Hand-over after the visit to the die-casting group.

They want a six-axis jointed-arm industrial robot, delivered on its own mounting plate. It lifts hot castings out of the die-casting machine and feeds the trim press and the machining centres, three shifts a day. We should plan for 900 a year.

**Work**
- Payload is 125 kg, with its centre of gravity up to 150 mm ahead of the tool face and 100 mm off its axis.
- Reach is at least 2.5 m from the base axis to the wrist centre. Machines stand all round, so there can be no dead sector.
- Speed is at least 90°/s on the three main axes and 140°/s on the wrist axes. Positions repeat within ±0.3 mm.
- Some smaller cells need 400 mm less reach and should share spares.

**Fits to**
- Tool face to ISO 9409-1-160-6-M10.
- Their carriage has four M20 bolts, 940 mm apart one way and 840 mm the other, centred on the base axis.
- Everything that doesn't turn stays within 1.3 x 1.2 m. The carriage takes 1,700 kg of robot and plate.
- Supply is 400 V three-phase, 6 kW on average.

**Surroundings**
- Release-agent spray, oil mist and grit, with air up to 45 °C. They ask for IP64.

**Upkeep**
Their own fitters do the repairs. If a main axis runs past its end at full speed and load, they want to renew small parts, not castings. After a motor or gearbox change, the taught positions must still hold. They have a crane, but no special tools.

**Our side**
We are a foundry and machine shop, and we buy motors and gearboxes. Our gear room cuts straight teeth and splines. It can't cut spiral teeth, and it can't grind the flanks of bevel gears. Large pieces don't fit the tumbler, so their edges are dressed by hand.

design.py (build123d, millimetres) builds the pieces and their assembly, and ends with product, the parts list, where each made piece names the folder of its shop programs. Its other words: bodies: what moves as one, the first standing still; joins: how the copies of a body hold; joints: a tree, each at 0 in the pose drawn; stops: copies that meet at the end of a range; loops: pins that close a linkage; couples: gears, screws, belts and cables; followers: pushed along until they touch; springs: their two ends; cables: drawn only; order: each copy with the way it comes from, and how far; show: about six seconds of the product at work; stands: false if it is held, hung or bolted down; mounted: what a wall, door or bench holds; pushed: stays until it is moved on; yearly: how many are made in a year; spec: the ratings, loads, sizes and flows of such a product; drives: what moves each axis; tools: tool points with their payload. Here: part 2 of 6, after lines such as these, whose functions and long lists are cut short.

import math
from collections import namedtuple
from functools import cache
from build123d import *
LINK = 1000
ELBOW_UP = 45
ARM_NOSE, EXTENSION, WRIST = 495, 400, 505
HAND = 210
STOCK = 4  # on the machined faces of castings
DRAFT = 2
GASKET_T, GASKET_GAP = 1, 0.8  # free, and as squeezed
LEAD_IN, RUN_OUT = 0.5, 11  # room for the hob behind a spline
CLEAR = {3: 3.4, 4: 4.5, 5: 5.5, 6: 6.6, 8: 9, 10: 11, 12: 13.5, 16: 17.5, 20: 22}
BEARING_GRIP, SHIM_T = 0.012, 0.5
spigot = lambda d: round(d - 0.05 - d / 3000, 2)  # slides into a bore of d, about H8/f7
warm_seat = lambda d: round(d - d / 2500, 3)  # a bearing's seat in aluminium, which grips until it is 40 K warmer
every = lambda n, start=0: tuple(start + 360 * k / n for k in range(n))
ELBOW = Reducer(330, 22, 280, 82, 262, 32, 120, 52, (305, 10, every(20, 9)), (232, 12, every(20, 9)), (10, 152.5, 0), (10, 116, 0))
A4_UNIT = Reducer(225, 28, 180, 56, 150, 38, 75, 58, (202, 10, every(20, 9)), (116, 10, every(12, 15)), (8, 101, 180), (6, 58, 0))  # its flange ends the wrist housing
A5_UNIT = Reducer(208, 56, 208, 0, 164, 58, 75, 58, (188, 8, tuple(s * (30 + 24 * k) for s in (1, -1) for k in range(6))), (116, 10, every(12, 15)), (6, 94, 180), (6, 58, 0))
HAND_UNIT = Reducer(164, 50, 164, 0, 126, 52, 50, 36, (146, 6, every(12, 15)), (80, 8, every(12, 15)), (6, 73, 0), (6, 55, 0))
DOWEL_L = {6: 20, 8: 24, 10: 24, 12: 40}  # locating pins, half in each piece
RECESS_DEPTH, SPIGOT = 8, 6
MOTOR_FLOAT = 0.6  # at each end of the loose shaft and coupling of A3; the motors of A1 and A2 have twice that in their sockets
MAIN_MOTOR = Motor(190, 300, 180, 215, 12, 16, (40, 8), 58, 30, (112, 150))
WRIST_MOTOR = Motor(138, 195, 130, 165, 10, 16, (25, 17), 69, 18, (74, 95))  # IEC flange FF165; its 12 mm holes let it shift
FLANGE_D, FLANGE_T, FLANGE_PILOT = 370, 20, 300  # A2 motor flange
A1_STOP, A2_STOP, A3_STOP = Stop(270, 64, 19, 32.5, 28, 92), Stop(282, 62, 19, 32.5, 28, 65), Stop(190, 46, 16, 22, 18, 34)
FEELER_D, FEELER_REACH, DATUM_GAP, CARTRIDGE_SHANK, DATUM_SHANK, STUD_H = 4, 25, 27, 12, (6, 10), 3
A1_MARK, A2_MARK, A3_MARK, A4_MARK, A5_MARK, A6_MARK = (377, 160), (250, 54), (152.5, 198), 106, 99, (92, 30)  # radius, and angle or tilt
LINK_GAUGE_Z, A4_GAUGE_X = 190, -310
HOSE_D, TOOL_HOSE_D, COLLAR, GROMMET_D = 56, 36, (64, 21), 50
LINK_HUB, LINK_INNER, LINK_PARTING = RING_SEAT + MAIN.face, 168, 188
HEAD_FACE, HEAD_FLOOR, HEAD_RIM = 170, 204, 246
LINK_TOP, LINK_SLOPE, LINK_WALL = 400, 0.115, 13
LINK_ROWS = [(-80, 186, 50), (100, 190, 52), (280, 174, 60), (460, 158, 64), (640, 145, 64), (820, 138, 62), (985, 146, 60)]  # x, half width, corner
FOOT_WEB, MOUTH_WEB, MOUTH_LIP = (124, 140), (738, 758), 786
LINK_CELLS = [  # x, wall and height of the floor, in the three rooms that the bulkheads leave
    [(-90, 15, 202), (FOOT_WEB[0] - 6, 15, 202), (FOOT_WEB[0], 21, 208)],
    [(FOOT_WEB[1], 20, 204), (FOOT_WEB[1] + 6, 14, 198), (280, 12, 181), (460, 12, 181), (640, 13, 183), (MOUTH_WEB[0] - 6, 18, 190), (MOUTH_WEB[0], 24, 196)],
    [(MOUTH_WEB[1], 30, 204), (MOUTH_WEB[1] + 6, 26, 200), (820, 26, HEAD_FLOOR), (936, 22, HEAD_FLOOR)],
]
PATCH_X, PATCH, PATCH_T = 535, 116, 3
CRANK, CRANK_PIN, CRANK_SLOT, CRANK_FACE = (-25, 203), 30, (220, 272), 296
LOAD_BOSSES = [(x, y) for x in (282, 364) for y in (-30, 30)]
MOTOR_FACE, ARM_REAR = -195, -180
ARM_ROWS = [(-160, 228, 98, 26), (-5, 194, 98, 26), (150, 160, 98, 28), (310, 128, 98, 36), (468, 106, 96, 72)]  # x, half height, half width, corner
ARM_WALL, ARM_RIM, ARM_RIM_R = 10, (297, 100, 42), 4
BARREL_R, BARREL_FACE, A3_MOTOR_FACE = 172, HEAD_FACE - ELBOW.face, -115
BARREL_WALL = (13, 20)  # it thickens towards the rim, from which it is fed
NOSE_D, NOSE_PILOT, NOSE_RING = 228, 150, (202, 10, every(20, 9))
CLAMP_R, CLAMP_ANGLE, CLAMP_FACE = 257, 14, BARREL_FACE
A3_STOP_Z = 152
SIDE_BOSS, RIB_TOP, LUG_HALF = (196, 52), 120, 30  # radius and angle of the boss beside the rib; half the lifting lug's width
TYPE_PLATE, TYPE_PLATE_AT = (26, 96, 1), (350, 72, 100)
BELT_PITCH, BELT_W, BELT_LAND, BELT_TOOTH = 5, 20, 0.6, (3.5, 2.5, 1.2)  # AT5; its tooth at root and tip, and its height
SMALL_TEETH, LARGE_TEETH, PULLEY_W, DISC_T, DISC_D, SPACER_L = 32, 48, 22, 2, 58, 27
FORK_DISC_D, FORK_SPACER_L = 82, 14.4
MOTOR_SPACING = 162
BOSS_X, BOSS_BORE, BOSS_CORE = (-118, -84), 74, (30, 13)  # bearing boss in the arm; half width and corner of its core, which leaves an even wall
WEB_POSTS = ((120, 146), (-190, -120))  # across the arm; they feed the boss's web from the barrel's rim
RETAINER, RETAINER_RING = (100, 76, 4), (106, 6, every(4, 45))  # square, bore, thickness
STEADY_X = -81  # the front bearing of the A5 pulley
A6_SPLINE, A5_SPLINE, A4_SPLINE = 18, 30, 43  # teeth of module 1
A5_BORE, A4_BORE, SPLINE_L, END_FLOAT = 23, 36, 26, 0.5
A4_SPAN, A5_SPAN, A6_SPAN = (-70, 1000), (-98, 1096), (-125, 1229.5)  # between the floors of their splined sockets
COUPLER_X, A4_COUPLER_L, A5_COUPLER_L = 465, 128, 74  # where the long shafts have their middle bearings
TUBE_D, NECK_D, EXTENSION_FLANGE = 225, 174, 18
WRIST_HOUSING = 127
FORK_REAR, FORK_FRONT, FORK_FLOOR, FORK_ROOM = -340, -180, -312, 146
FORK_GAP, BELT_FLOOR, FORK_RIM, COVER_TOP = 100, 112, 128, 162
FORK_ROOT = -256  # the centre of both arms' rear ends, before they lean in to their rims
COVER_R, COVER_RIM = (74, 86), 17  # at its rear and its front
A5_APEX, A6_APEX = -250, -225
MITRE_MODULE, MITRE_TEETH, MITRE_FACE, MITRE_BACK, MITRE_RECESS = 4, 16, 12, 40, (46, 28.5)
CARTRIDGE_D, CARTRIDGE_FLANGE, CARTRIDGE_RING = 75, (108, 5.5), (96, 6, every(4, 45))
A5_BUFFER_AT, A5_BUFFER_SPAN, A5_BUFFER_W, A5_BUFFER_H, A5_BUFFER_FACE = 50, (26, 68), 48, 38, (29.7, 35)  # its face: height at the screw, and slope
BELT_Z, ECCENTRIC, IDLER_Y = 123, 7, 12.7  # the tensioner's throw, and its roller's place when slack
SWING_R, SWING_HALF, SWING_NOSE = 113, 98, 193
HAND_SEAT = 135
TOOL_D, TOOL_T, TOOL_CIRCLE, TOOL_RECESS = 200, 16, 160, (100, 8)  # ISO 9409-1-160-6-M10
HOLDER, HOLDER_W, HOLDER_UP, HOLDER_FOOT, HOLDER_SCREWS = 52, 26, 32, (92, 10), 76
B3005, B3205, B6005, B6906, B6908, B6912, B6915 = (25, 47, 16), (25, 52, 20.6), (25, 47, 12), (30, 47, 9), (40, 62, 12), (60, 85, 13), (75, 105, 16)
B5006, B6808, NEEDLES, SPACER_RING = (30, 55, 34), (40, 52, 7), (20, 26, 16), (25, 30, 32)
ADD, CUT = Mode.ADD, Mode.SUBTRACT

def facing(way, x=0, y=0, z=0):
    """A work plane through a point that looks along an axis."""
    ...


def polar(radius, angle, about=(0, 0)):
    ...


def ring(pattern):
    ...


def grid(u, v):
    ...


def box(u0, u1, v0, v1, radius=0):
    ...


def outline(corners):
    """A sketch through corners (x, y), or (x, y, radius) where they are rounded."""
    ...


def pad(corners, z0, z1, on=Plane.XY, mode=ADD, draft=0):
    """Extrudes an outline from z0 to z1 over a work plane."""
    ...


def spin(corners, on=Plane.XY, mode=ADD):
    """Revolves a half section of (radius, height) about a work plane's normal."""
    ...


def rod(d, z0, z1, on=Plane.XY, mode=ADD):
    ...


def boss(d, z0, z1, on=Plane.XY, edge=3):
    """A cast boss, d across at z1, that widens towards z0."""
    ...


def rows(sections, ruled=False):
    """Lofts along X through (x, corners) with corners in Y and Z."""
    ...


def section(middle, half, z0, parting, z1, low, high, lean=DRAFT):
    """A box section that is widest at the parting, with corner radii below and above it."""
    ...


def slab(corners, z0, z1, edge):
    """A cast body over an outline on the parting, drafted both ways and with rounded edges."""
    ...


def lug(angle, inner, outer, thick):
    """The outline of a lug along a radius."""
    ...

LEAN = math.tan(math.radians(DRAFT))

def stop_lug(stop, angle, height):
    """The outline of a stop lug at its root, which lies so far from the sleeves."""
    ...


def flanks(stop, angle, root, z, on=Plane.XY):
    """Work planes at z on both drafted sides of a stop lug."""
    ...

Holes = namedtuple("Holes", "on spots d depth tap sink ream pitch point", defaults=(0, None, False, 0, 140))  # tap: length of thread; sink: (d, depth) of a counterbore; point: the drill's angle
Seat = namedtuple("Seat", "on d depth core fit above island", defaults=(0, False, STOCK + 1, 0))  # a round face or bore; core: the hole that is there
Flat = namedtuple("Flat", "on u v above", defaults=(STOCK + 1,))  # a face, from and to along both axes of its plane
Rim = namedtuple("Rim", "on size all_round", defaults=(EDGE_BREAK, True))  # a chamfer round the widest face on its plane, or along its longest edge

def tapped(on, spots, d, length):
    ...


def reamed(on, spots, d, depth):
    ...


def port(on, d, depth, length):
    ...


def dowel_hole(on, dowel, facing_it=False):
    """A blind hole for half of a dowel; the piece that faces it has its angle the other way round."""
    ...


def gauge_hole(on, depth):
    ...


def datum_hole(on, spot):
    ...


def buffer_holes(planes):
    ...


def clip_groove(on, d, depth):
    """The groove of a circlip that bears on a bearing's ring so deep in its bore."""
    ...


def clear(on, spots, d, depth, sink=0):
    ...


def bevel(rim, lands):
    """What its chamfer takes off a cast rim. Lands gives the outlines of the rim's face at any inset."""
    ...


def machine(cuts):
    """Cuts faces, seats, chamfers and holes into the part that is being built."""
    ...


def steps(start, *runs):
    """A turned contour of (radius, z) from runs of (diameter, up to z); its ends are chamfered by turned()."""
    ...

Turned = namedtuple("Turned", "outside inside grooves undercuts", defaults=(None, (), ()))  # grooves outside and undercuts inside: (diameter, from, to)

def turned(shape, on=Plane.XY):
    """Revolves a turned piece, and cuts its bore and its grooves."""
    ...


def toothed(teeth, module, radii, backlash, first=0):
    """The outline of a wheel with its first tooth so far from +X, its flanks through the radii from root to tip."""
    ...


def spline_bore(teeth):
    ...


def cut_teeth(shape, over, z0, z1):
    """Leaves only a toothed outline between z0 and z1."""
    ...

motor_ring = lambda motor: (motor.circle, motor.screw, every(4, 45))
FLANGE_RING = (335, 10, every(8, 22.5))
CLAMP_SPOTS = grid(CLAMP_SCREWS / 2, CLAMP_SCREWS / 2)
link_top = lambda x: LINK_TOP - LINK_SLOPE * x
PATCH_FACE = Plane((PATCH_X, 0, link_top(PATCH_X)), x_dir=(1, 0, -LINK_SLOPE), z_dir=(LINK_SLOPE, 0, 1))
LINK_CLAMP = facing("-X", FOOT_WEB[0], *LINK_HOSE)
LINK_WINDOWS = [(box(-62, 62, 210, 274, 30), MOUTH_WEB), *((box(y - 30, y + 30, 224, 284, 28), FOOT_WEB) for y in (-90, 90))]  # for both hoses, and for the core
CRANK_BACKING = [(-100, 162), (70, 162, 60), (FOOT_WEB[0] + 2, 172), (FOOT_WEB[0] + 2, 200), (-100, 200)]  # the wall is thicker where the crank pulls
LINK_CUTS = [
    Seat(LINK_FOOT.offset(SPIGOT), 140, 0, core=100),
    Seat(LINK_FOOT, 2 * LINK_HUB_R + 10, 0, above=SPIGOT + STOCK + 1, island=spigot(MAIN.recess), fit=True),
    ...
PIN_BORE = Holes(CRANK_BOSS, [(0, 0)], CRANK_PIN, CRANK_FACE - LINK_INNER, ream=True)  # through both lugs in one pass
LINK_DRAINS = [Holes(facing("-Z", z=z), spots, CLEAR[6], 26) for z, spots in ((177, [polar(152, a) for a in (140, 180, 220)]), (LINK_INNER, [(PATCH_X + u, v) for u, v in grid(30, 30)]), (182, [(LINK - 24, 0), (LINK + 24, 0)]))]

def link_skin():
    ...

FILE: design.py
def link_hollow(x, wall, floor):
    """The section of the link's room at x."""
    (x0, *a), (x1, *b) = next((pair for pair in zip(LINK_ROWS, LINK_ROWS[1:]) if x <= pair[1][0]))
    half, corner = (u + (v - u) * (x - x0) / (x1 - x0) for u, v in zip(a, b))
    return x, section(0, half - wall - 2, floor, floor + 22, link_top(x) - wall, 18, corner - LINK_WALL - (wall - LINK_WALL) / 2, 4)


@cache
def link_room():
    with BuildPart() as room:
        for cell in LINK_CELLS:
            rows([link_hollow(*row) for row in cell], ruled=True)
        for corners, (x0, x1) in LINK_WINDOWS:
            pad(corners, x0 - 1, x1 + 1, facing("+X"))
        rod(HOSE_D + 6, FOOT_WEB[0] - FOOT_WEB[1] - 1, 1, LINK_CLAMP)
        pad(CRANK_BACKING, LINK_PARTING, LINK_TOP, mode=CUT)
        spin([(0, HEAD_FLOOR - 8), (82, HEAD_FLOOR - 8, 6), (90, HEAD_FLOOR, 6), (136, HEAD_FLOOR, 4), (139, HEAD_RIM + 20), (0, HEAD_RIM + 20)], facing("+Z", LINK))
        pad(box(MOUTH_LIP, LINK, -92, 92, 70), HEAD_FLOOR + 20, LINK_TOP)  # the round lip of the mouth
        pad(box(-44, 44, -44, 44, 14), -30, 6, PATCH_FACE)
        pad([(-100, 120), (-20, 140), (CRANK[0] + 44, CRANK[1] - 53), (CRANK[0] + 44, CRANK[1] - 8, 10), (CRANK[0] + 130, CRANK[1] + 10), (CRANK[0] + 130, 270), (-100, 270)], *CRANK_SLOT)
        rod(CRANK_PIN - 2 * STOCK, LINK_INNER - 20, CRANK_FACE + 30, facing("+Z", *CRANK))
        for x, y in LOAD_BOSSES:
            rod(24, link_top(x) - 24, LINK_TOP, facing("+Z", x, y), CUT)
    return room.part


def make_link_arm():
    with BuildPart() as link:
        add(link_skin())
        add(link_room(), mode=CUT)
        machine([*LINK_CUTS, PIN_BORE, *LINK_DRAINS])
    return link.part


# ================================================================ arm housing
ARM_BACK, ARM_FRONT = facing("-X", ARM_REAR, ELBOW_UP), facing("+X", ARM_NOSE, ELBOW_UP)
BARREL, A3_PAD = facing("+Z", z=BARREL_FACE), facing("-Z", z=A3_MOTOR_FACE)
CLAMP_PAD = facing("+Z", *polar(CLAMP_R, CLAMP_ANGLE), CLAMP_FACE)
BEARING_BOSS, RETAINER_OUTLINE = facing("-X", BOSS_X[0], ELBOW_UP), box(-RETAINER[0] / 2, RETAINER[0] / 2, -RETAINER[0] / 2, RETAINER[0] / 2, 20)
PLATE_SPOTS = grid(262, 60) + grid(MOTOR_SPACING / 2, 80)
A3_MOTOR_HOLES = Holes(A3_PAD, ring(motor_ring(MAIN_MOTOR)), 12, 42, 42)
ARM_GLAND = facing("-Z", -84, 194, -97)
A3_LUG_ROOT = BARREL_FACE - 8
A3_LUG = flanks(A3_STOP, CLAMP_ANGLE, A3_LUG_ROOT, A3_STOP_Z)
BULKHEAD = CLAMP_PAD.offset(-5)  # a grommet under the hose clamp shuts the arm off from the hose
NOSE_DOWEL, PLATE_DOWELS = (8, NOSE_RING[0] / 2, 0), [(-200, 82), (200, -82)]
TYPE_PLATE_SPOTS = [(0, side * (TYPE_PLATE[1] / 2 - 6)) for side in (-1, 1)]
TYPE_PAD, LIFT_LUG = facing("+Z", *TYPE_PLATE_AT), Plane((318, 219), x_dir=(4, -1, 0), z_dir=(1, 4, 0))
ARM_EYE = facing("+Y", ARM_REAR + 22, ELBOW_UP + ARM_RIM[0] - 5)
HOLDER_SPOTS = [(0, side * HOLDER_SCREWS / 2) for side in (-1, 1)]
A3_DATUM = datum_hole(BARREL, polar(A3_MARK[0], A3_MARK[1] + 90))
ARM_CUTS = [
    Seat(BARREL, 2 * BARREL_R + 2, 0, core=260, above=9),
    Seat(BARREL, ELBOW.body, 37, core=ELBOW.body - 3 * STOCK, fit=True),
    tapped(BARREL, ring(ELBOW.case_ring), 10, 22),
    dowel_hole(BARREL, ELBOW.case_dowel),
    A3_DATUM,
    Flat(CLAMP_PAD, (-43, 60), (-60, 60)),
    Seat(CLAMP_PAD, GROMMET_D + 10, 5, core=GROMMET_D - 2 * STOCK, above=1),
    Seat(BULKHEAD, GROMMET_D, 16, above=1),
    tapped(CLAMP_PAD, CLAMP_SPOTS, 6, 15),
    *buffer_holes(A3_LUG),
    tapped(TYPE_PAD, TYPE_PLATE_SPOTS, 3, 7),
    tapped(LIFT_LUG, [(0, 0)], 16, 32),  # for the third eyebolt
    Seat(A3_PAD, 270, 0, core=160),
    Seat(A3_PAD, MAIN_MOTOR.pilot, 39, core=MAIN_MOTOR.pilot - 3 * STOCK, fit=True),
    A3_MOTOR_HOLES,
    Seat(ARM_GLAND, GROMMET_D + 12, 0, above=3),
    Seat(ARM_GLAND, GROMMET_D, 18),
    Flat(ARM_BACK, (-310, 310), (-110, 110), above=10),
    tapped(ARM_BACK, PLATE_SPOTS, 8, 18),
    reamed(ARM_BACK, PLATE_DOWELS, 8, DOWEL_L[8] / 2 + 1),
    Flat(ARM_EYE, (-30, 60), (-66, 66), above=8),
    tapped(ARM_EYE, HOLDER_SPOTS, 6, 13),
    Seat(BEARING_BOSS, 128, 0, core=60),
    Seat(BEARING_BOSS, warm_seat(B6912[1]), 2 * B6912[2] + 0.1, core=2 * BOSS_CORE[0], fit=True),
    Seat(BEARING_BOSS.offset(-2 * B6912[2]), BOSS_BORE, BOSS_X[1] - BOSS_X[0] - 2 * B6912[2] + 1, core=2 * BOSS_CORE[0], above=1),
    tapped(BEARING_BOSS, ring(RETAINER_RING), 6, 14),
    Seat(ARM_FRONT, NOSE_D + 8, 0, core=130, above=8),
    Seat(ARM_FRONT, NOSE_PILOT, SPIGOT + 2, core=130, fit=True),
    tapped(ARM_FRONT, ring(NOSE_RING), 10, 26),
    dowel_hole(ARM_FRONT, NOSE_DOWEL),
    *[Rim(on) for on in (BARREL, A3_PAD, ARM_FRONT)],
]
ARM_BACK_RIM = Rim(ARM_BACK)


@cache
def arm_skin():
    high, wide, thick = ARM_RIM
    with BuildPart() as arm:
        rows([(x, section(ELBOW_UP, half, -side, 0, side, corner, corner)) for x, half, side, corner in ARM_ROWS])
        back, front = ARM_REAR - STOCK - 2, ARM_REAR + thick
        add(slab(((back, ELBOW_UP - high), (front, ELBOW_UP - high, 9), (front, ELBOW_UP + high, 9), (back, ELBOW_UP + high)), -wide, wide, ARM_RIM_R))
        spin([(0, -84), (90, -84), (NOSE_D / 2, -28, 24), (NOSE_D / 2, STOCK - 1), (0, STOCK + 3)], ARM_FRONT)
        spin([(0, A3_MOTOR_FACE - STOCK), (128, A3_MOTOR_FACE - STOCK, 3), (134, -80, 8), (BARREL_R - 2, -50, 30), (BARREL_R + 3, 0), (BARREL_R - 2, BARREL_FACE + STOCK, 2), (0, BARREL_FACE + STOCK)])
        boss(100, 60, CLAMP_FACE + STOCK, CLAMP_PAD.offset(-CLAMP_FACE))
        pad(lug(CLAMP_ANGLE, BARREL_R - 12, CLAMP_R - 36, A3_STOP.lug + 16), 80, A3_LUG_ROOT + 2, draft=DRAFT)  # stop lug of A3, on a rib between barrel and boss
        pad(stop_lug(A3_STOP, CLAMP_ANGLE, A3_STOP_Z - A3_LUG_ROOT), A3_LUG_ROOT, A3_STOP_Z + 13, draft=DRAFT)
        pad(lug(CLAMP_ANGLE, A3_STOP.radius, CLAMP_R - 38, A3_STOP.lug - 8), A3_LUG_ROOT, CLAMP_FACE + STOCK - 1, draft=DRAFT)
        boss(36, 60, RIB_TOP, facing("+Z", *polar(*SIDE_BOSS)), 5)
        pad(box(-TYPE_PLATE[0] / 2 - 3, TYPE_PLATE[0] / 2 + 3, -TYPE_PLATE[1] / 2 - 3, TYPE_PLATE[1] / 2 + 3, 5), -14, 0, TYPE_PAD, draft=DRAFT)
        pad([(-142, 192), (30, 160), (30, 168), (-142, 200)], 92, 101, draft=12)  # bead along the side
        for y in (198, -192):  # bosses on the rim
            add(slab(tuple(box(ARM_REAR + 3, ARM_REAR + 33, y - 14, y + 14, 7)), -wide - 6, wide + 6, 2))
        pad([(140, 178), (252, 160), (318, 110), (326, 60), (300, 60), (292, 100), (240, 140), (136, 160)], 60, RIB_TOP, draft=DRAFT)  # rib round the hose
        add(slab(((286, 150), (350, 150), (338, 214, 8), (298, 224, 8)), -LUG_HALF, LUG_HALF, 5))  # lifting lug
        add(slab(((ARM_REAR + 20, 250), (ARM_REAR + 52, 250), (ARM_REAR + 72, 326, 14), (ARM_REAR + 20, 338)), -60, 60, 6))
    return arm.part


@cache
def arm_room():
    with BuildPart() as room:
        rows([(x + 24 * (x < -100) - 24 * (x > 400), section(ELBOW_UP, half - ARM_WALL - 5 * (x < -100), ARM_WALL - side, 0, side - ARM_WALL, corner - 8, corner - 8)) for x, half, side, corner in ARM_ROWS])
        pad(box(-204, 204, -66, 66, 24), -60, 30, ARM_BACK)
        pad(box(-268, 268, -44, 44, 16), -32, 30, ARM_BACK)
        rod(130, -70, 30, ARM_FRONT)
        bore, pilot = ELBOW.body / 2 - STOCK, MAIN_MOTOR.pilot / 2 - STOCK
        spin([(0, A3_MOTOR_FACE - 30), (pilot, A3_MOTOR_FACE - 30), (pilot, -78), (120, -74, 6), (BARREL_R - BARREL_WALL[0], -42, 22), (BARREL_R - BARREL_WALL[1], 96, 8), (bore, 105), (bore, BARREL_FACE + 60), (0, BARREL_FACE + 60)])
        rod(GROMMET_D - 2 * STOCK, -80, 30, CLAMP_PAD)
        pad(box(BOSS_X[0] + 4, BOSS_X[1], -200, 280, 0), -10, 10, mode=CUT)  # web and boss for the pulleys' bearings
        pad(RETAINER_OUTLINE, BOSS_X[0] - BOSS_X[1], STOCK, BEARING_BOSS, CUT)
        pad([(*spot, BOSS_CORE[1]) for spot in grid(BOSS_CORE[0], BOSS_CORE[0])], -60, 20, BEARING_BOSS)
        for span in WEB_POSTS:
            pad(box(BOSS_X[0] + 4, BOSS_X[1], *span, 5), 0, BARREL_FACE, mode=CUT)
        for spot in grid(MOTOR_SPACING / 2, 80):
            rod(24, -36, 0, facing("-X", ARM_REAR, ELBOW_UP + spot[0], spot[1]), CUT)
    return room.part


def make_arm_housing():
    high, wide, _ = ARM_RIM
    with BuildPart() as arm:
        add(arm_skin())
        add(arm_room(), mode=CUT)
        machine(ARM_CUTS)
        add(bevel(ARM_BACK_RIM, lambda inset: [section(0, high - inset, inset - wide, 0, wide - inset, *[ARM_RIM_R - inset] * 2)]), mode=CUT)
    return arm.part


# ================================================================ extension and wrist housing
PILOT = spigot(NOSE_PILOT)
EXTENSION_SHAPE = Turned(
    [*steps(-SPIGOT, (PILOT, 0), (NOSE_D, EXTENSION_FLANGE)), (NECK_D / 2, EXTENSION_FLANGE), (NECK_D / 2, 66), (TUBE_D / 2 - 8, 92), (TUBE_D / 2, 130), (TUBE_D / 2, EXTENSION)],
    steps(-SPIGOT, (warm_seat(B6912[1]), 2 * B6912[2] + 0.1 - SPIGOT), (78, 40), (136, EXTENSION - SPIGOT - 2), (NOSE_PILOT, EXTENSION)))
EXTENSION_ROOM = [(0, -40), (36, -40), (36, 27), (77, 34, 10), (77, 72, 20), (96, 96, 30), (103, 132, 40), (103, EXTENSION - 58, 12), (64, EXTENSION - 36, 4), (64, EXTENSION + 40), (0, EXTENSION + 40)]
EXTENSION_BOLTS = clear(facing("-Z"), ring(NOSE_RING), 10, EXTENSION_FLANGE + 1)
EXTENSION_WEB, EXTENSION_FRONT = facing("-Z", z=-SPIGOT), facing("+Z", z=EXTENSION)
EXTENSION_CUTS = [EXTENSION_BOLTS, tapped(EXTENSION_FRONT, ring(NOSE_RING), 10, 28), tapped(EXTENSION_WEB, ring(RETAINER_RING), 6, 14), dowel_hole(facing("-Z"), NOSE_DOWEL, True), dowel_hole(EXTENSION_FRONT, NOSE_DOWEL)]
A4_BORE_FLOOR = WRIST_HOUSING - A4_UNIT.depth - 4
WRIST_HOUSING_SHAPE = Turned(steps(-SPIGOT, (PILOT, 0), (TUBE_D, WRIST_HOUSING)), steps(-SPIGOT, (136, A4_BORE_FLOOR), (A4_UNIT.body, WRIST_HOUSING)))
WRIST_HOUSING_ROOM = [(0, -40), (64, -40), (64, 14), (87, 24, 8), (86, WRIST_HOUSING + 40), (0, WRIST_HOUSING + 40)]
WRIST_SCREWS = clear(facing("+Z", z=WRIST_HOUSING), ring(NOSE_RING), 10, WRIST_HOUSING + 1)
A4_DATUM = datum_hole(WRIST_SCREWS.on, (A4_MARK, 0))
WRIST_HOUSING_CUTS = [WRIST_SCREWS, dowel_hole(WRIST_SCREWS.on, A4_UNIT.case_dowel), dowel_hole(facing("-Z"), NOSE_DOWEL, True), A4_DATUM]


def make_arm_extension():
    with BuildPart() as extension:
        turned(EXTENSION_SHAPE)
        spin(EXTENSION_ROOM, mode=CUT)
        machine(EXTENSION_CUTS)
    return extension.part


def make_wrist_housing():
    with BuildPart() as housing:
        turned(WRIST_HOUSING_SHAPE)
        spin(WRIST_HOUSING_ROOM, mode=CUT)
        machine(WRIST_HOUSING_CUTS)
    return housing.part


# ================================================================ fork, its covers and the swing housing
def oblong(apex, inset):
    """The outline of a fork arm whose rear shaft lies at apex, so far inside the cover's edge."""
    rear, front = (r - inset for r in COVER_R)
    flare = (rear - front) / apex
    return ((apex - rear, -rear * (1 - flare), rear - 4), (front, -front * (1 + flare), front - 1), (front, front * (1 + flare), front - 1), (apex - rear, rear * (1 - flare), rear - 4))


def cover_spots(apex):
    rear, front = (r - COVER_RIM / 2 for r in COVER_R)
    sides = [(apex * share, side * (front + (rear - front) * share)) for share in (0.1, 0.38, 0.66, 0.94) for side in (-1, 1)]
    return [*sides, *(polar(front, a) for a in (-52, 0, 52)), *(polar(rear, a, (apex, 0)) for a in (148, 212))]


FORK_ARMS = {"A5": ("+Z", A5_APEX), "A6": ("-Z", A6_APEX)}
FORK_BACK, FORK_MOUTH, FORK_BOTTOM = facing("-X", FORK_REAR), facing("+X", FORK_FRONT), facing("+X", FORK_FLOOR)
SEAT_Z = MITRE_BACK + 2  # the first bearing behind a mitre gear
A5_INPUT_LIP, A5_INPUT_BORE = A5_APEX - SEAT_Z + 4, FORK_BACK.offset(SPIGOT)  # the lip is the shoulder of its bearings
A5_INPUT_DEPTH = A5_APEX - SEAT_Z - FORK_REAR + SPIGOT
GEAR_COVER_D, GEAR_COVER_T, GEAR_COVER_RING = 176, 8, (162, 6, every(8, 22.5))
GEAR_COVER_PAD, GEAR_COVER_NOSE = (140, 17), (62, 26)  # diameter and height; the pad is deep enough for blind threads
GEAR_RETAINER, GEAR_RETAINER_RING = (98, 44, 1.5), (82, 5, every(4, 45))  # outside, bore, thickness; its screws pass the tips of the A6 mitre gear
CARTRIDGE_SEATS = [facing("+Z", A5_APEX, 0, BELT_FLOOR), facing("-Z", A6_APEX, 0, -BELT_FLOOR), facing("-Z", z=-BELT_FLOOR)]
A5_CARRIER_HOLES = clear(facing("+Z", z=BELT_FLOOR), ring(A5_UNIT.carrier_ring), 10, BELT_FLOOR - FORK_GAP + 1)
FORK_HOLES = Holes(FORK_BOTTOM.offset(2), ring(A4_UNIT.carrier_ring), CLEAR[10], FORK_FLOOR - FORK_REAR + 3, sink=(18, 2))
A4_GAUGE, A5_GAUGE = facing("+X", A4_GAUGE_X, A4_MARK), facing("-Z", 0, A5_MARK, -FORK_RIM)
FORK_PLUGS = [facing("+Y", -228, 97), facing("+Y", -276, 97), facing("-Y", -276, -97)]  # to vent, to fill and to drain
TENSIONERS = {axis: Plane(facing(way).location * Pos(apex / 2, IDLER_Y + ECCENTRIC, BELT_Z)) for axis, (way, apex) in FORK_ARMS.items()}
FORK_PORTS = [port(on, 12, 28, 28) for on in FORK_PLUGS]
A5_DOWEL = reamed(A5_CARRIER_HOLES.on, [polar(*A5_UNIT.carrier_dowel[1:])], A5_UNIT.carrier_dowel[0], BELT_FLOOR - FORK_GAP + 1)
FORK_CUTS = [
    Seat(FORK_BACK.offset(SPIGOT), 96, 0, core=40, above=8),
    Seat(FORK_BACK, 190, 0, above=SPIGOT + 8, island=spigot(A4_UNIT.recess), fit=True),
    Seat(FORK_MOUTH, FORK_ROOM, 8, core=FORK_ROOM - 8, fit=True),
    tapped(FORK_MOUTH, ring(GEAR_COVER_RING), 6, 12),
    Seat(A5_INPUT_BORE, warm_seat(B6908[1]), A5_INPUT_DEPTH, core=52, fit=True),
    Seat(A5_INPUT_BORE.offset(-A5_INPUT_DEPTH), 57, 5, core=48, above=1),
    clip_groove(A5_INPUT_BORE, B6908[1], A5_INPUT_DEPTH - 2 * B6908[2]),
    dowel_hole(FORK_BACK, A4_UNIT.carrier_dowel, True),
    FORK_HOLES,
    *[Flat(facing(way).offset(FORK_RIM), (apex - 84, 96), (-114, 100)) for way, apex in FORK_ARMS.values()],
    *[tapped(facing(way).offset(FORK_RIM), cover_spots(apex), 6, 13) for way, apex in FORK_ARMS.values()],
    *[cut for on in CARTRIDGE_SEATS for cut in (Seat(on, CARTRIDGE_FLANGE[0] + 2, 0, core=60), Seat(on, CARTRIDGE_D, 16 if on.origin.X == 0 else 58, core=CARTRIDGE_D - 8, fit=True), tapped(on, ring(CARTRIDGE_RING), 6, 13))],
    Seat(A5_CARRIER_HOLES.on, 2 * (COVER_R[1] - COVER_RIM) - 2, 0, core=60),
    Seat(A5_CARRIER_HOLES.on, CARTRIDGE_D, 18, core=CARTRIDGE_D - 8, fit=True),
    A5_CARRIER_HOLES,
    *[cut for on in TENSIONERS.values() for cut in (Seat(on, 48, 0), tapped(on, [(0, 0)], 6, 11))],
    *FORK_PORTS,
    A5_DOWEL,
    gauge_hole(A4_GAUGE, 19),
    gauge_hole(A5_GAUGE, FORK_RIM - FORK_GAP),
    Rim(FORK_BACK),
]
FORK_MOUTH_FACE = Seat(FORK_MOUTH, GEAR_COVER_D + 8, 0)
FORK_CHEEK = Flat(facing("-Z", z=FORK_GAP), (-90, 90), (-90, 90))  # bears the A5 reducer
FORK_RIMS = {axis: Rim(facing(way).offset(FORK_RIM)) for axis, (way, _) in FORK_ARMS.items()}
fork_levels = lambda apex: ((-2, FORK_ROOT, -5), (66, FORK_ROOT, -3), (FORK_RIM + STOCK, apex, -0.5))  # height, rear centre and inset of an arm's outline
gauge_ear = lambda inset: box(inset - 14, 14 - inset, inset - A5_MARK - 14, -76 - inset, 12 - inset)


@cache
def fork_skin():
    with BuildPart() as fork:
        mouth = FORK_FRONT - FORK_REAR + 3
        spin([(0, -SPIGOT - 5), (A4_UNIT.recess / 2 + 3, -SPIGOT - 3), (A4_UNIT.recess / 2 + 4, -5), (86, -3), (86, 22, 10), (96, 44, 30), (96, mouth - 12, 6), (GEAR_COVER_D / 2, mouth), (0, mouth + 4)], facing("+X", FORK_REAR))
        for on in FORK_PLUGS:
            boss(28, -8, 0, on, 2)
        add(slab(tuple(box(A4_GAUGE_X - 18, A4_GAUGE_X, 76, A4_MARK + 13, 4)), -13, 13, 2))  # ears for the zeroing cartridges
        pad(gauge_ear(0), FORK_GAP - 2, FORK_RIM + STOCK, facing("-Z"), draft=DRAFT)
        for way, apex in FORK_ARMS.values():
            loft([facing(way).offset(z) * outline(oblong(x, inset)) for z, x, inset in fork_levels(apex)], ruled=True)
            pad(oblong(apex, COVER_RIM - 0.5), FORK_RIM + STOCK + 1, BELT_FLOOR + 3, facing(way), CUT, draft=3)  # belt chamber
        for on in TENSIONERS.values():
            boss(36, -10, 3, on, 2)
    return fork.part


@cache
def fork_room():
    with BuildPart() as room:
        cheek = FORK_GAP + 3
        pad([(FORK_FRONT + 3, -cheek, 8), (140, -cheek), (140, cheek), (FORK_FRONT + 3, cheek, 8)], -130, 130, facing("-Y"))
        rod(150, FORK_GAP - 3, cheek + 1, mode=CUT)
        spin([(0, FORK_REAR - 40), (26, FORK_REAR - 40), (26, A5_INPUT_LIP), (37, A5_INPUT_LIP, 2), (40, FORK_FLOOR + 2, 5), (FORK_ROOM / 2, FORK_FLOOR + 2, 4), (FORK_ROOM / 2, FORK_FRONT - 16),
              (FORK_ROOM / 2 - 3, FORK_FRONT - 10), (FORK_ROOM / 2 - 3, FORK_FRONT + 10), (0, FORK_FRONT + 10)], facing("+X"))
        pad(box(-60, 60, -90, 90, 20), A5_INPUT_LIP + 4, FORK_FRONT - 20, facing("+X"))
        rod(CARTRIDGE_D - 8, -150, 150)
        for on in CARTRIDGE_SEATS[:2]:
            rod(CARTRIDGE_D - 8, -70, 38, on)
    return room.part


def fork_bevel(axis):
    """What the chamfer takes off the rim of a fork arm."""
    _, low, high = fork_levels(FORK_ARMS[axis][1])
    _, rear, edge = (b + (a - b) * STOCK / (high[0] - low[0]) for a, b in zip(low, high))
    return bevel(FORK_RIMS[axis], lambda inset: [oblong(rear, edge + inset)] + [gauge_ear((FORK_RIM - FORK_GAP + 2) * LEAN + inset)] * (axis == "A6"))


def make_wrist_fork():
    with BuildPart() as fork:
        add(fork_skin())
        add(fork_room(), mode=CUT)
        machine([*FORK_CUTS, FORK_MOUTH_FACE, FORK_CHEEK])
        add([fork_bevel(axis) for axis in FORK_ARMS], mode=CUT)
    return fork.part


COVER_H = COVER_TOP - FORK_RIM - 1
COVER_FOOT = 16  # under the screws, which sit in scallops
cover_holes = lambda apex: clear(facing("+Z", z=COVER_FOOT), cover_spots(apex), 6, COVER_FOOT + 1, sink=2)
cover_cuts = lambda apex: [Flat(facing("-Z"), (apex - 84, 96), (-100, 100)), cover_holes(apex)]

@cache
def cover_skin(apex):
    with BuildPart() as cover:
        pad(oblong(apex, 0), -3, COVER_H, draft=3)
        fillet(cover.edges().group_by(Axis.Z)[-1], 20)
        for x, d in ((0, 120), (apex, 76)):
            spin([(d / 2 - 9, COVER_H - 1), (d / 2 + 1, COVER_H - 1), (d / 2 - 1, COVER_H + 3, 2), (d / 2 - 7, COVER_H + 3, 2)], facing("+Z", x))
        for x, y in cover_spots(apex):
            pad(box(-7.5, 24, -7.5, 7.5, 7), COVER_FOOT, COVER_H + 4, Plane((x, y), x_dir=(x - min(max(x, apex), 0), y), z_dir=(0, 0, 1)), CUT, draft=-DRAFT)
    return cover.part


@cache
def cover_room(apex):
    with BuildPart() as room:
        pad(oblong(apex, COVER_RIM + 1), -3, COVER_H - 6, draft=6)
        fillet(room.edges().group_by(Axis.Z)[-1], 3)
        for x in (0, apex):
            boss(50, -3, -28, facing("+Z", x))
    return room.part


def belt_cover(apex):
    with BuildPart() as cover:
        add(cover_skin(apex))
        add(cover_room(apex), mode=CUT)
        machine(cover_cuts(apex))
    return cover.part


def make_a5_belt_cover():
    return belt_cover(A5_APEX)


def make_a6_belt_cover():
    return belt_cover(A6_APEX)


def belt_gasket(apex):
    """Its outline, its window and its holes."""
    return oblong(apex, 0.5), oblong(apex, COVER_RIM - 0.5), cover_holes(apex)


A5_SEAT, TRUNNION = facing("+Z", z=FORK_GAP - A5_UNIT.face), facing("-Z", z=-SWING_HALF)
SWING_CARTRIDGE, A6_SEAT, SWING_FRONT = facing("+X", BELT_FLOOR), facing("+X", HAND_SEAT), facing("+X", SWING_NOSE)
SWING_PLUGS = [facing("-X", -SWING_R - 1), facing("-Y", y=-SWING_R - 1)]  # to fill and to vent
SWING_PORTS = [port(on, 12, 22, 22) for on in SWING_PLUGS]
A5_DATUM, TRUNNION_DEPTH = datum_hole(TRUNNION, (0, -A5_MARK)), 32
GAUGE_OUT = polar(1, 180 + A6_MARK[1])  # in X and Z, from the tool flange's back to the cartridge of A6
A6_GAUGE = Plane((HAND - TOOL_T + DATUM_GAP * GAUGE_OUT[0], 0, DATUM_GAP * GAUGE_OUT[1] - A6_MARK[0]), x_dir=(0, 1, 0), z_dir=(GAUGE_OUT[0], 0, GAUGE_OUT[1]))
SWING_CUTS = [
    Seat(facing("+Z", z=SWING_HALF), 2 * SWING_R + 2, 0, core=188),
    Seat(facing("+Z", z=SWING_HALF), A5_UNIT.od, SWING_HALF - A5_SEAT.origin.Z, core=164, fit=True),
    Holes(A5_SEAT, ring(A5_UNIT.case_ring), 8, 22, 18),
    Seat(TRUNNION, 2 * SWING_R + 2, 0, core=84),
    Seat(TRUNNION, warm_seat(B6915[1]), TRUNNION_DEPTH, core=94, fit=True),
    clip_groove(TRUNNION, B6915[1], TRUNNION_DEPTH - B6915[2]),
    Seat(SWING_FRONT, TOOL_D + 20, 0, core=150, above=8),
    Seat(SWING_FRONT, HAND_UNIT.od, SWING_NOSE - HAND_SEAT, core=106, fit=True),
    tapped(A6_SEAT, ring(HAND_UNIT.case_ring), 6, 14),
    Seat(SWING_CARTRIDGE, CARTRIDGE_FLANGE[0] + 4, 0, core=60, above=HAND_SEAT - BELT_FLOOR + 1),
    Seat(SWING_CARTRIDGE, CARTRIDGE_D, 58, core=CARTRIDGE_D - 8, fit=True),
    tapped(SWING_CARTRIDGE, ring(CARTRIDGE_RING), 6, 13),
    dowel_hole(A5_SEAT, A5_UNIT.case_dowel),
    dowel_hole(A6_SEAT, HAND_UNIT.case_dowel),
    A5_DATUM,
    gauge_hole(A6_GAUGE, DATUM_GAP + 4),
    *SWING_PORTS,
]


def gauge_boss():
    """A wedge on the swing housing's nose, square to the cartridge of A6."""
    with BuildPart() as wedge:
        pad(box(150, SWING_NOSE + 4, -13, 13), 80, 122, facing("-Z"), draft=DRAFT)
        pad(box(-60, 0, -12, 40), -20, 20, Plane(A6_GAUGE.origin, x_dir=A6_GAUGE.z_dir, z_dir=(0, 1, 0)), Mode.INTERSECT)
    return wedge.part


@cache
def swing_skin():
    with BuildPart() as swing:
        top = SWING_HALF + 3
        spin([(0, -top), (SWING_R - 4, -top, 10), (SWING_R, 0), (SWING_R - 2, top, 4), (0, top)])
        spin([(0, 40), (88, 40), (88, 112, 60), (SWING_HALF - 2, 164, 120), (SWING_HALF - 1, SWING_NOSE + 3), (0, SWING_NOSE + 6)], facing("+X"))
        for on in SWING_PLUGS:
            boss(28, -8, 0, on, 2)
        add(gauge_boss())
    return swing.part


@cache
def swing_room():
    with BuildPart() as room:
        seat = A5_SEAT.origin.Z
        spin([(0, -150), (47, -150), (47, -58), (62, -58, 3), (64, -74, 4), (90, -74, 14), (98, 0, 30), (96, seat - 30, 6), (82, seat - 25), (82, seat + 3), (A5_UNIT.od / 2 - 3, seat + 3), (A5_UNIT.od / 2 - 3, 130), (0, 130)])
        rod(116, 84, 120, facing("+X"), CUT)
        spin([(0, 50), (CARTRIDGE_D / 2 - 4, 50), (CARTRIDGE_D / 2 - 4, BELT_FLOOR + 3), (53, BELT_FLOOR + 3), (53, HAND_SEAT + 3), (HAND_UNIT.od / 2 - 3, HAND_SEAT + 3), (HAND_UNIT.od / 2 - 3, 230), (0, 230)], facing("+X"))
    return room.part


def make_swing_housing():
    with BuildPart() as swing:
        add(swing_skin())
        add(swing_room(), mode=CUT)
        machine(SWING_CUTS)
    return swing.part


# ================================================================ flanges, plates and caps
MOTOR_FLANGE_HOLES = clear(facing("+Z", z=FLANGE_T), ring(FLANGE_RING), 10, FLANGE_T + 1)
MOTOR_FLANGE_CUTS = [
    Seat(facing("-Z"), FLANGE_D + 10, 0, above=SPIGOT + 1, island=spigot(FLANGE_PILOT), fit=True),
    Seat(MOTOR_FLANGE_HOLES.on, 280, 0, core=160),
    Seat(facing("-Z", z=-SPIGOT), MAIN_MOTOR.pilot, FLANGE_T + SPIGOT + 1, core=MAIN_MOTOR.pilot - 3 * STOCK, fit=True, above=1),
    Seat(MOTOR_FLANGE_HOLES.on, MAIN_MOTOR.pilot, 1, core=MAIN_MOTOR.pilot - 3 * STOCK, fit=True),
]
MOTOR_FLANGE_RIM = Seat(MOTOR_FLANGE_HOLES.on, FLANGE_D + 10, 0, island=276)
MOTOR_FLANGE_EDGES = [Rim(MOTOR_FLANGE_HOLES.on), Rim(facing("-Z"))]
A2_MOTOR_HOLES = Holes(MOTOR_FLANGE_HOLES.on, ring(motor_ring(MAIN_MOTOR)), 12, FLANGE_T + SPIGOT + 1, FLANGE_T + SPIGOT + 1)


@cache
def motor_flange_casting():
    low, top, bore = -SPIGOT, FLANGE_T + STOCK, MAIN_MOTOR.pilot / 2 - STOCK
    with BuildPart() as flange:
        spin([(bore, low), (FLANGE_PILOT / 2 + STOCK, low), (FLANGE_PILOT / 2 + STOCK + 0.5, -STOCK), (FLANGE_D / 2, -STOCK), (FLANGE_D / 2 - 1, top), (bore, top), (bore - 1, -STOCK)])
    return flange.part


def make_motor_flange():
    with BuildPart() as flange:
        add(motor_flange_casting())
        machine([*MOTOR_FLANGE_CUTS, MOTOR_FLANGE_RIM, *MOTOR_FLANGE_EDGES, MOTOR_FLANGE_HOLES, A2_MOTOR_HOLES])
    return flange.part


MOTOR_PLATE_T, MOTOR_SHIFT = ARM_REAR - MOTOR_FACE, 1  # the outer motors shift to tension their belts
MOTOR_PLATE = box(6 - ARM_RIM[0], ARM_RIM[0] - 6, 6 - ARM_RIM[1], ARM_RIM[1] - 6, 16)
MOTOR_PLATE_HOLES = clear(facing("+Z", z=MOTOR_PLATE_T), PLATE_SPOTS, 8, MOTOR_PLATE_T + 1)
WRIST_MOTOR_HOLES = Holes(MOTOR_PLATE_HOLES.on, [(u + k * MOTOR_SPACING, v) for k in (-1, 0, 1) for u, v in ring(motor_ring(WRIST_MOTOR))], WRIST_MOTOR.screw, MOTOR_PLATE_T + 1, MOTOR_PLATE_T + 1)
MOTOR_PLATE_DOWELS = reamed(MOTOR_PLATE_HOLES.on, PLATE_DOWELS, 8, MOTOR_PLATE_T + 1)
MOTOR_PLATE_EDGES = [Rim(MOTOR_PLATE_HOLES.on), Rim(facing("-Z"))]


def make_motor_plate():
    with BuildPart() as plate:
        with BuildSketch():
            add(outline(MOTOR_PLATE))
            Circle(WRIST_MOTOR.pilot / 2, mode=CUT)
            with Locations((-MOTOR_SPACING, 0), (MOTOR_SPACING, 0)):
                SlotCenterToCenter(2 * MOTOR_SHIFT, WRIST_MOTOR.pilot, mode=CUT)
        extrude(amount=MOTOR_PLATE_T)
        machine([*MOTOR_PLATE_EDGES, MOTOR_PLATE_HOLES, WRIST_MOTOR_HOLES, MOTOR_PLATE_DOWELS])
    return plate.part


TOOL_FACE = HAND - HAND_SEAT - HAND_UNIT.face
TOOL_FLANGE = Turned(steps(-SPIGOT, (spigot(HAND_UNIT.recess), 0), (HAND_UNIT.carrier - 2, TOOL_FACE - TOOL_T), (TOOL_D, TOOL_FACE)), steps(TOOL_FACE - TOOL_RECESS[1], (TOOL_RECESS[0], TOOL_FACE)))
TOOL_SCREWS = clear(facing("+Z", z=TOOL_FACE - TOOL_RECESS[1]), ring(HAND_UNIT.carrier_ring), 8, TOOL_FACE - TOOL_RECESS[1] + 1, sink=9)
TOOL_CUTS = [TOOL_SCREWS, Holes(facing("+Z", z=TOOL_FACE), ring((TOOL_CIRCLE, 10, every(6, 30))), 10, TOOL_T + 1, TOOL_T + 1), Holes(facing("+Z", z=TOOL_FACE), [(TOOL_CIRCLE / 2, 0)], 10, TOOL_T + 1, ream=True)]
TOOL_BACK = [dowel_hole(facing("-Z"), HAND_UNIT.carrier_dowel, True), Holes(facing("-Z", z=TOOL_FACE - TOOL_T), [(0, A6_MARK[0])], 5, 0.5)]  # the second is the datum of A6


def make_tool_flange():
    with BuildPart() as flange:
        turned(TOOL_FLANGE)
        machine([*TOOL_CUTS, *TOOL_BACK])
    return flange.part


GEAR_COVER_SPIGOT = FORK_FRONT - A6_APEX - SEAT_Z
GEAR_COVER = Turned([*steps(-GEAR_COVER_SPIGOT, (spigot(FORK_ROOM), 0), (GEAR_COVER_D, GEAR_COVER_T - 3)), (GEAR_COVER_D / 2 - 2, GEAR_COVER_T), *steps(GEAR_COVER_T, GEAR_COVER_PAD, GEAR_COVER_NOSE)],
                    steps(-GEAR_COVER_SPIGOT, (warm_seat(B6906[1]), 2 * B6906[2] - GEAR_COVER_SPIGOT), (42, 18)))
GEAR_COVER_HOLES = clear(facing("+Z", z=GEAR_COVER_T), ring(GEAR_COVER_RING), 6, GEAR_COVER_T + 1)
A5_STOPS = tapped(facing("+Z", z=GEAR_COVER_PAD[1]), [(A5_BUFFER_AT, 0), (-A5_BUFFER_AT, 0)], 6, 13.5)
GEAR_RETAINER_THREADS = tapped(facing("-Z", z=-GEAR_COVER_SPIGOT), ring(GEAR_RETAINER_RING), 5, 12)
GEAR_RETAINER_HOLES = clear(facing("+Z", z=GEAR_RETAINER[2]), ring(GEAR_RETAINER_RING), 5, GEAR_RETAINER[2] + 1)
GEAR_COVER_BEVEL = 36  # degrees; two bevels leave the swing housing room to squeeze the buffers
GEAR_COVER_BEVELS = [Flat(Plane(Rot(0, 0, angle) * Pos(GEAR_COVER_D / 2, 0, 1.5) * Rot(0, GEAR_COVER_BEVEL, 0)), (-14, 10), (-40, 40), 8) for angle in every(2)]


def make_gear_cover():
    with BuildPart() as cover:
        turned(GEAR_COVER)
        machine([GEAR_COVER_HOLES, A5_STOPS, GEAR_RETAINER_THREADS, *GEAR_COVER_BEVELS])
    return cover.part


def make_gear_retainer():
    """It keeps the bearings of the A6 mitre gear in the gear cover, whose seat lets go of them in a hot wrist."""
    with BuildPart() as retainer:
        add(flat_ring(*GEAR_RETAINER))
        machine([GEAR_RETAINER_HOLES])
    return retainer.part


def gasket(outer, window, holes):
    with BuildPart() as sheet:
        pad(outer, 0, GASKET_T)
        pad(window, 0, GASKET_T, mode=CUT)
        machine([Holes(facing("+Z", z=GASKET_T), holes.spots, holes.d, GASKET_T)])
    return sheet.part


def make_a5_cover_gasket():
    return gasket(*belt_gasket(A5_APEX))


def make_a6_cover_gasket():
    return gasket(*belt_gasket(A6_APEX))


TYPE_PLATE_OUTLINE = box(-TYPE_PLATE[0] / 2, TYPE_PLATE[0] / 2, -TYPE_PLATE[1] / 2, TYPE_PLATE[1] / 2, 2)
TYPE_PLATE_HOLES = clear(facing("+Z", z=TYPE_PLATE[2]), TYPE_PLATE_SPOTS, 3, TYPE_PLATE[2] + 1)


def make_type_plate():
    with BuildPart() as plate:
        pad(TYPE_PLATE_OUTLINE, 0, TYPE_PLATE[2])
        machine([TYPE_PLATE_HOLES])
    return plate.part


def make_link_patch():
    with BuildPart() as patch:
        pad(box(-PATCH / 2, PATCH / 2, -PATCH / 2, PATCH / 2, 10), 0, PATCH_T)
    return patch.part


# ================================================================ wrist drive: shafts, pulleys and mitre gears
# The AT5 grooves are a belt tooth deep and 2.7 wide at the bottom. A stock hob cuts them in a larger blank: its module, and what it takes off each tooth
PULLEY_MODULE, PULLEY_THINNING = 1.5, 1.75
pitch_r = lambda teeth: teeth * BELT_PITCH / math.tau
pulley_d = lambda teeth: 2 * (pitch_r(teeth) - BELT_LAND)
pulley_shift = lambda teeth: (pulley_d(teeth) / 2 - BELT_TOOTH[2]) / PULLEY_MODULE - teeth / 2 + 1.25
bore_d = lambda teeth: teeth - 1.8  # a splined bore before it is broached
CLIP = {25: (23.9, 1.2, 4.4), 30: (28.6, 1.5, 5), 40: (37.5, 1.75, 6), 60: (57, 2, 7.4)}  # DIN 471: groove, thickness, lug
SNAP_RING = (38.5, 1.5, 2.3)  # SW 40, without lugs, stays within the inner ring of a 6808: groove, thickness, width
groove = lambda d, z: (CLIP[d][0], z, z + CLIP[d][1] + 0.1)
relief = lambda teeth, z: (teeth - 2.8, z, z + RUN_OUT)
SHAFT_START = MOTOR_FACE + WRIST_MOTOR.collar[1]
A5_BELT_X = SHAFT_START + DISC_T + PULLEY_W / 2
A4_BELT_X = A5_BELT_X + SPACER_L
WIDE = PULLEY_W / 2 + 1
NEST = A4_BELT_X - WIDE  # where the A5 pulley's rear bearing begins inside the A4 pulley
SMALL_PULLEY = Turned(steps(0, (pulley_d(SMALL_TEETH), PULLEY_W)), steps(0, (bore_d(A6_SPLINE), PULLEY_W)))
FORK_PULLEY = Turned(steps(0, (pulley_d(LARGE_TEETH), PULLEY_W)), SMALL_PULLEY.inside)
A5_PULLEY_BACK = A5_BELT_X - WIDE
# The A5 pulley runs in the A4 pulley on two bearings that stand well apart: the rear one takes the belt's pull and locates it, the front one floats.
A5_PULLEY = Turned(steps(A5_PULLEY_BACK, (pulley_d(LARGE_TEETH), A5_BELT_X + WIDE), (46, NEST), (B6908[0] + BEARING_GRIP, A5_SPAN[0] + SPLINE_L)), steps(A5_PULLEY_BACK, (bore_d(A5_SPLINE), A5_SPAN[0] + SPLINE_L)),
                   [groove(B6908[0], NEST + B6908[2]), (SNAP_RING[0], STEADY_X - SNAP_RING[1] - 0.1, STEADY_X)])
RAM_HOLES = Holes(facing("-Z", z=A5_PULLEY_BACK), ring((B6908[1] - 4, 6, every(3))), 6, 2 * WIDE + 1)  # the pins of the press reach the rear bearing's outer ring through these
A4_PULLEY = Turned(steps(NEST, (pulley_d(LARGE_TEETH), A4_BELT_X + WIDE), (68, BOSS_X[0]), (B6912[0] + BEARING_GRIP, A4_SPAN[0] + SPLINE_L)),
                   steps(NEST, (B6908[1] - BEARING_GRIP, NEST + B6908[2]), (56, BOSS_X[0] - 6), (B6808[1] + BEARING_GRIP, A4_SPAN[0]), (bore_d(A4_SPLINE), A4_SPAN[0] + SPLINE_L)), [groove(B6912[0], BOSS_X[0] + 2 * B6912[2])])
COUPLING_L = A6_SPAN[0] + SPLINE_L - SHAFT_START
COUPLING = Turned(steps(0, (26, COUPLING_L)), steps(0, (bore_d(A6_SPLINE), COUPLING_L)))
SPACER = Turned(steps(0, (28, SPACER_L)), steps(0, (A6_SPLINE + 2.2, SPACER_L)))
FORK_SPACER = Turned(steps(0, (30, FORK_SPACER_L)), steps(0, (A6_SPLINE + 2.2, FORK_SPACER_L)))
WASHER_D, WASHER_T = 30, 3
SHAFT_END = BELT_Z + PULLEY_W + DISC_T - 0.5
STUB_START, STUB_END = 64, BELT_Z + PULLEY_W
STUB = Turned(steps(STUB_START, (A6_SPLINE + 2, STUB_END)), steps(STUB_START, (CLEAR[6], STUB_END)))
A3_SOCKET, A3_SOCKET_FLOOR = 40, 100
A3_SHAFT_Z = (A3_MOTOR_FACE + MAIN_MOTOR.shaft + MOTOR_FLOAT, A3_SOCKET_FLOOR - MOTOR_FLOAT)
A3_COUPLING_L = MAIN_MOTOR.shaft - MAIN_MOTOR.collar[1] + SPLINE_L - MOTOR_FLOAT
A3_COUPLING = Turned(steps(0, (44, A3_COUPLING_L)), steps(0, (bore_d(MAIN_MOTOR.spline), A3_COUPLING_L)))
A3_SPLINES = [(A3_SHAFT_Z[0], A3_SHAFT_Z[0] + SPLINE_L - RUN_OUT), (A3_SHAFT_Z[1] - A3_SOCKET + RUN_OUT, A3_SHAFT_Z[1])]
A3_SHAFT = Turned(steps(A3_SHAFT_Z[0], (MAIN_MOTOR.spline + 2, A3_SHAFT_Z[1])), None, [relief(MAIN_MOTOR.spline, z) for z in (A3_SPLINES[0][1], A3_SHAFT_Z[1] - A3_SOCKET)])
# The pulley of A5's reducer is a cup on two bearings, which the pilot ring's nose carries. The stub shaft takes only its torque.
CUP_Z, CUP_WEB, PILOT_FOOT = BELT_FLOOR + 1.5, 6, FORK_GAP - RECESS_DEPTH
CUP_FLOOR, CUP_TOP = CUP_Z + 2 * B6908[2], STUB_END - 0.5
CUP_PULLEY = Turned(steps(CUP_Z, (pulley_d(LARGE_TEETH), CUP_TOP)), steps(CUP_Z, (B6908[1] - BEARING_GRIP, CUP_FLOOR), (56, CUP_TOP - CUP_WEB), (bore_d(A6_SPLINE), CUP_TOP)))
PILOT_RING = Turned(steps(PILOT_FOOT, (spigot(CARTRIDGE_D), FORK_GAP)) + steps(FORK_GAP + 1.5, (CARTRIDGE_D + 0.05, BELT_FLOOR - 1), (46, CUP_Z - 0.3), (B6908[0] - 0.02, CUP_FLOOR - 0.5)),
                    steps(PILOT_FOOT, (62, PILOT_FOOT + 3), (24, CUP_FLOOR - 0.5)))


# A ball bearing on an eccentric runs inside each fork belt. Half a turn lifts one strand by 14 and takes up 1.6 of length.
IDLER_Z = 2
TENSIONER = Turned(steps(0, (31, IDLER_Z), (B3005[0] + BEARING_GRIP, 21)), None, [groove(B3005[0], IDLER_Z + B3005[2])])
TENSIONER_SCREW = clear(facing("+Z", z=TENSIONER.outside[-1][1]), [(0, ECCENTRIC)], 6, TENSIONER.outside[-1][1] + 1)
TENSIONER_KEY = (8, -6)  # flats and place of a broached socket for a hexagon key


def pulley_teeth(teeth):
    radii = [pulley_d(teeth) / 2 - depth for depth in (BELT_TOOTH[2], BELT_TOOTH[2] / 2, -0.1)]
    return toothed(teeth, PULLEY_MODULE, radii, PULLEY_THINNING - 2 * pulley_shift(teeth) * PULLEY_MODULE * math.tan(math.radians(20)), 180 / teeth)


def broach(teeth, z0, z1):
    pad(spline_bore(teeth), z0, z1, mode=CUT)


def belt_pulley(shape, teeth):
    """Toothed from end to end, and splined in the last step of its bore."""
    with BuildPart() as pulley:
        turned(shape)
        cut_teeth(pulley_teeth(teeth), 90, shape.outside[0][1], shape.outside[-1][1])
        broach(A6_SPLINE, shape.inside[-2][1], shape.inside[-1][1])
    return pulley.part


@cache
def make_small_pulley():
    return belt_pulley(SMALL_PULLEY, SMALL_TEETH)


@cache
def make_fork_pulley():
    return belt_pulley(FORK_PULLEY, LARGE_TEETH)


def make_a5_input_pulley():
    return belt_pulley(CUP_PULLEY, LARGE_TEETH)


def make_a5_shaft_pulley():
    with BuildPart() as pulley:
        turned(A5_PULLEY)
        cut_teeth(pulley_teeth(LARGE_TEETH), 90, A5_PULLEY_BACK, A5_BELT_X + WIDE)
        broach(A5_SPLINE, A5_PULLEY_BACK, A5_SPAN[0] + SPLINE_L)
        machine([RAM_HOLES])
    return pulley.part


def make_a4_shaft_pulley():
    with BuildPart() as pulley:
        turned(A4_PULLEY)
        cut_teeth(pulley_teeth(LARGE_TEETH), 90, NEST, A4_BELT_X + WIDE)
        broach(A4_SPLINE, A4_SPAN[0], A4_SPAN[0] + SPLINE_L)
    return pulley.part


def splined_sleeve(shape, teeth):
    with BuildPart() as sleeve:
        turned(shape)
        broach(teeth, shape.outside[0][1], shape.outside[-1][1])
    return sleeve.part


def make_a6_coupling():
    return splined_sleeve(COUPLING, A6_SPLINE)


def make_a3_coupling():
    return splined_sleeve(A3_COUPLING, MAIN_MOTOR.spline)


def plain_turned(shape, cuts=()):
    with BuildPart() as piece:
        turned(shape)
        machine(cuts)
    return piece.part


@cache
def make_pulley_spacer():
    return plain_turned(SPACER)


@cache
def make_fork_pulley_spacer():
    return plain_turned(FORK_SPACER)


@cache
def make_belt_tensioner():
    flats, y = TENSIONER_KEY
    with BuildPart() as tensioner:
        turned(TENSIONER)
        machine([TENSIONER_SCREW])
        pad(hexagon(flats), -1, TENSIONER.outside[-1][1] + 1, facing("+Z", y=y), CUT)
    return tensioner.part


def make_pilot_ring():
    return plain_turned(PILOT_RING)


def flat_ring(outer, inner, thickness):
    with BuildPart() as disc:
        with BuildSketch():
            Circle(outer / 2)
            Circle(inner / 2, mode=CUT)
        extrude(amount=thickness)
    return disc.part


@cache
def make_pulley_flange():
    return flat_ring(DISC_D, A6_SPLINE + 2.3, DISC_T)


@cache
def make_end_washer():
    return flat_ring(WASHER_D, CLEAR[6], WASHER_T)


@cache
def make_fork_pulley_flange():
    return flat_ring(FORK_DISC_D, A6_SPLINE + 2.3, DISC_T)


RETAINER_HOLES = clear(facing("+Z", z=RETAINER[2]), ring(RETAINER_RING), 6, RETAINER[2] + 1)


@cache
def make_bearing_retainer():
    with BuildPart() as retainer:
        pad(RETAINER_OUTLINE, 0, RETAINER[2])
        rod(RETAINER[1], 0, RETAINER[2], mode=CUT)
        machine([RETAINER_HOLES])
    return retainer.part


# The long shafts are in two lengths, splined at both ends, and float between their hubs. The tubes of A4 and A5 are joined by couplers that
# run in ball bearings at the extension's flange. The shaft of A6 runs there in a sealed needle bearing, and its front length plugs into it.
A4_COUPLER, A5_COUPLER = ((COUPLER_X - length / 2, COUPLER_X + length / 2) for length in (A4_COUPLER_L, A5_COUPLER_L))
LongShaft = namedtuple("LongShaft", "teeth bore start length")
between = lambda teeth, bore, rear, front: LongShaft(teeth, bore, rear + END_FLOAT, front - rear - 2 * END_FLOAT)
LONG_SHAFTS = {
    "A4 drive shaft": between(A4_SPLINE, A4_BORE, A4_SPAN[0], A4_COUPLER[0] + SPLINE_L),
    "A5 drive shaft": between(A5_SPLINE, A5_BORE, A5_SPAN[0], A5_COUPLER[0] + SPLINE_L),
    "A5 extension shaft": between(A5_SPLINE, A5_BORE, A5_COUPLER[1] - SPLINE_L, A5_SPAN[1]),
}
A6_ENDS, A6_JOINT, JOINT_SPLINE, CHIP_ROOM = (A6_SPAN[0] + END_FLOAT, A6_SPAN[1] - END_FLOAT), COUPLER_X + 60, 14, 4
A6_D, A6_SOCKET, SPLINE_W = A6_SPLINE + 2, A6_JOINT - 30, SPLINE_L - RUN_OUT
A6_SHAFT = Turned(steps(A6_ENDS[0], (A6_D, A6_JOINT)), steps(A6_SOCKET - CHIP_ROOM - 2, (bore_d(JOINT_SPLINE), A6_JOINT)), [relief(A6_SPLINE, A6_ENDS[0] + SPLINE_W)], [(JOINT_SPLINE + 2.6, A6_SOCKET - CHIP_ROOM, A6_SOCKET)])
A6_EXTENSION = Turned(steps(A6_SOCKET, (JOINT_SPLINE + 2, A6_JOINT), (A6_D, A6_ENDS[1])), None, [(JOINT_SPLINE - 2.8, A6_SOCKET + SPLINE_W, A6_JOINT), relief(A6_SPLINE, A6_ENDS[1] - SPLINE_L)])
MIDDLE_BEARINGS, WEB_X = (COUPLER_X - B6908[2], COUPLER_X + B6908[2]), ARM_NOSE - SPIGOT
NEEDLE_SEAT = (COUPLER_X - NEEDLES[2] / 2, COUPLER_X + NEEDLES[2] / 2)
A5_SOCKETS = [(A5_COUPLER[0], NEEDLE_SEAT[0] - 3.5), (NEEDLE_SEAT[1] + 3.5, A5_COUPLER[1])]  # each ends in a chip room
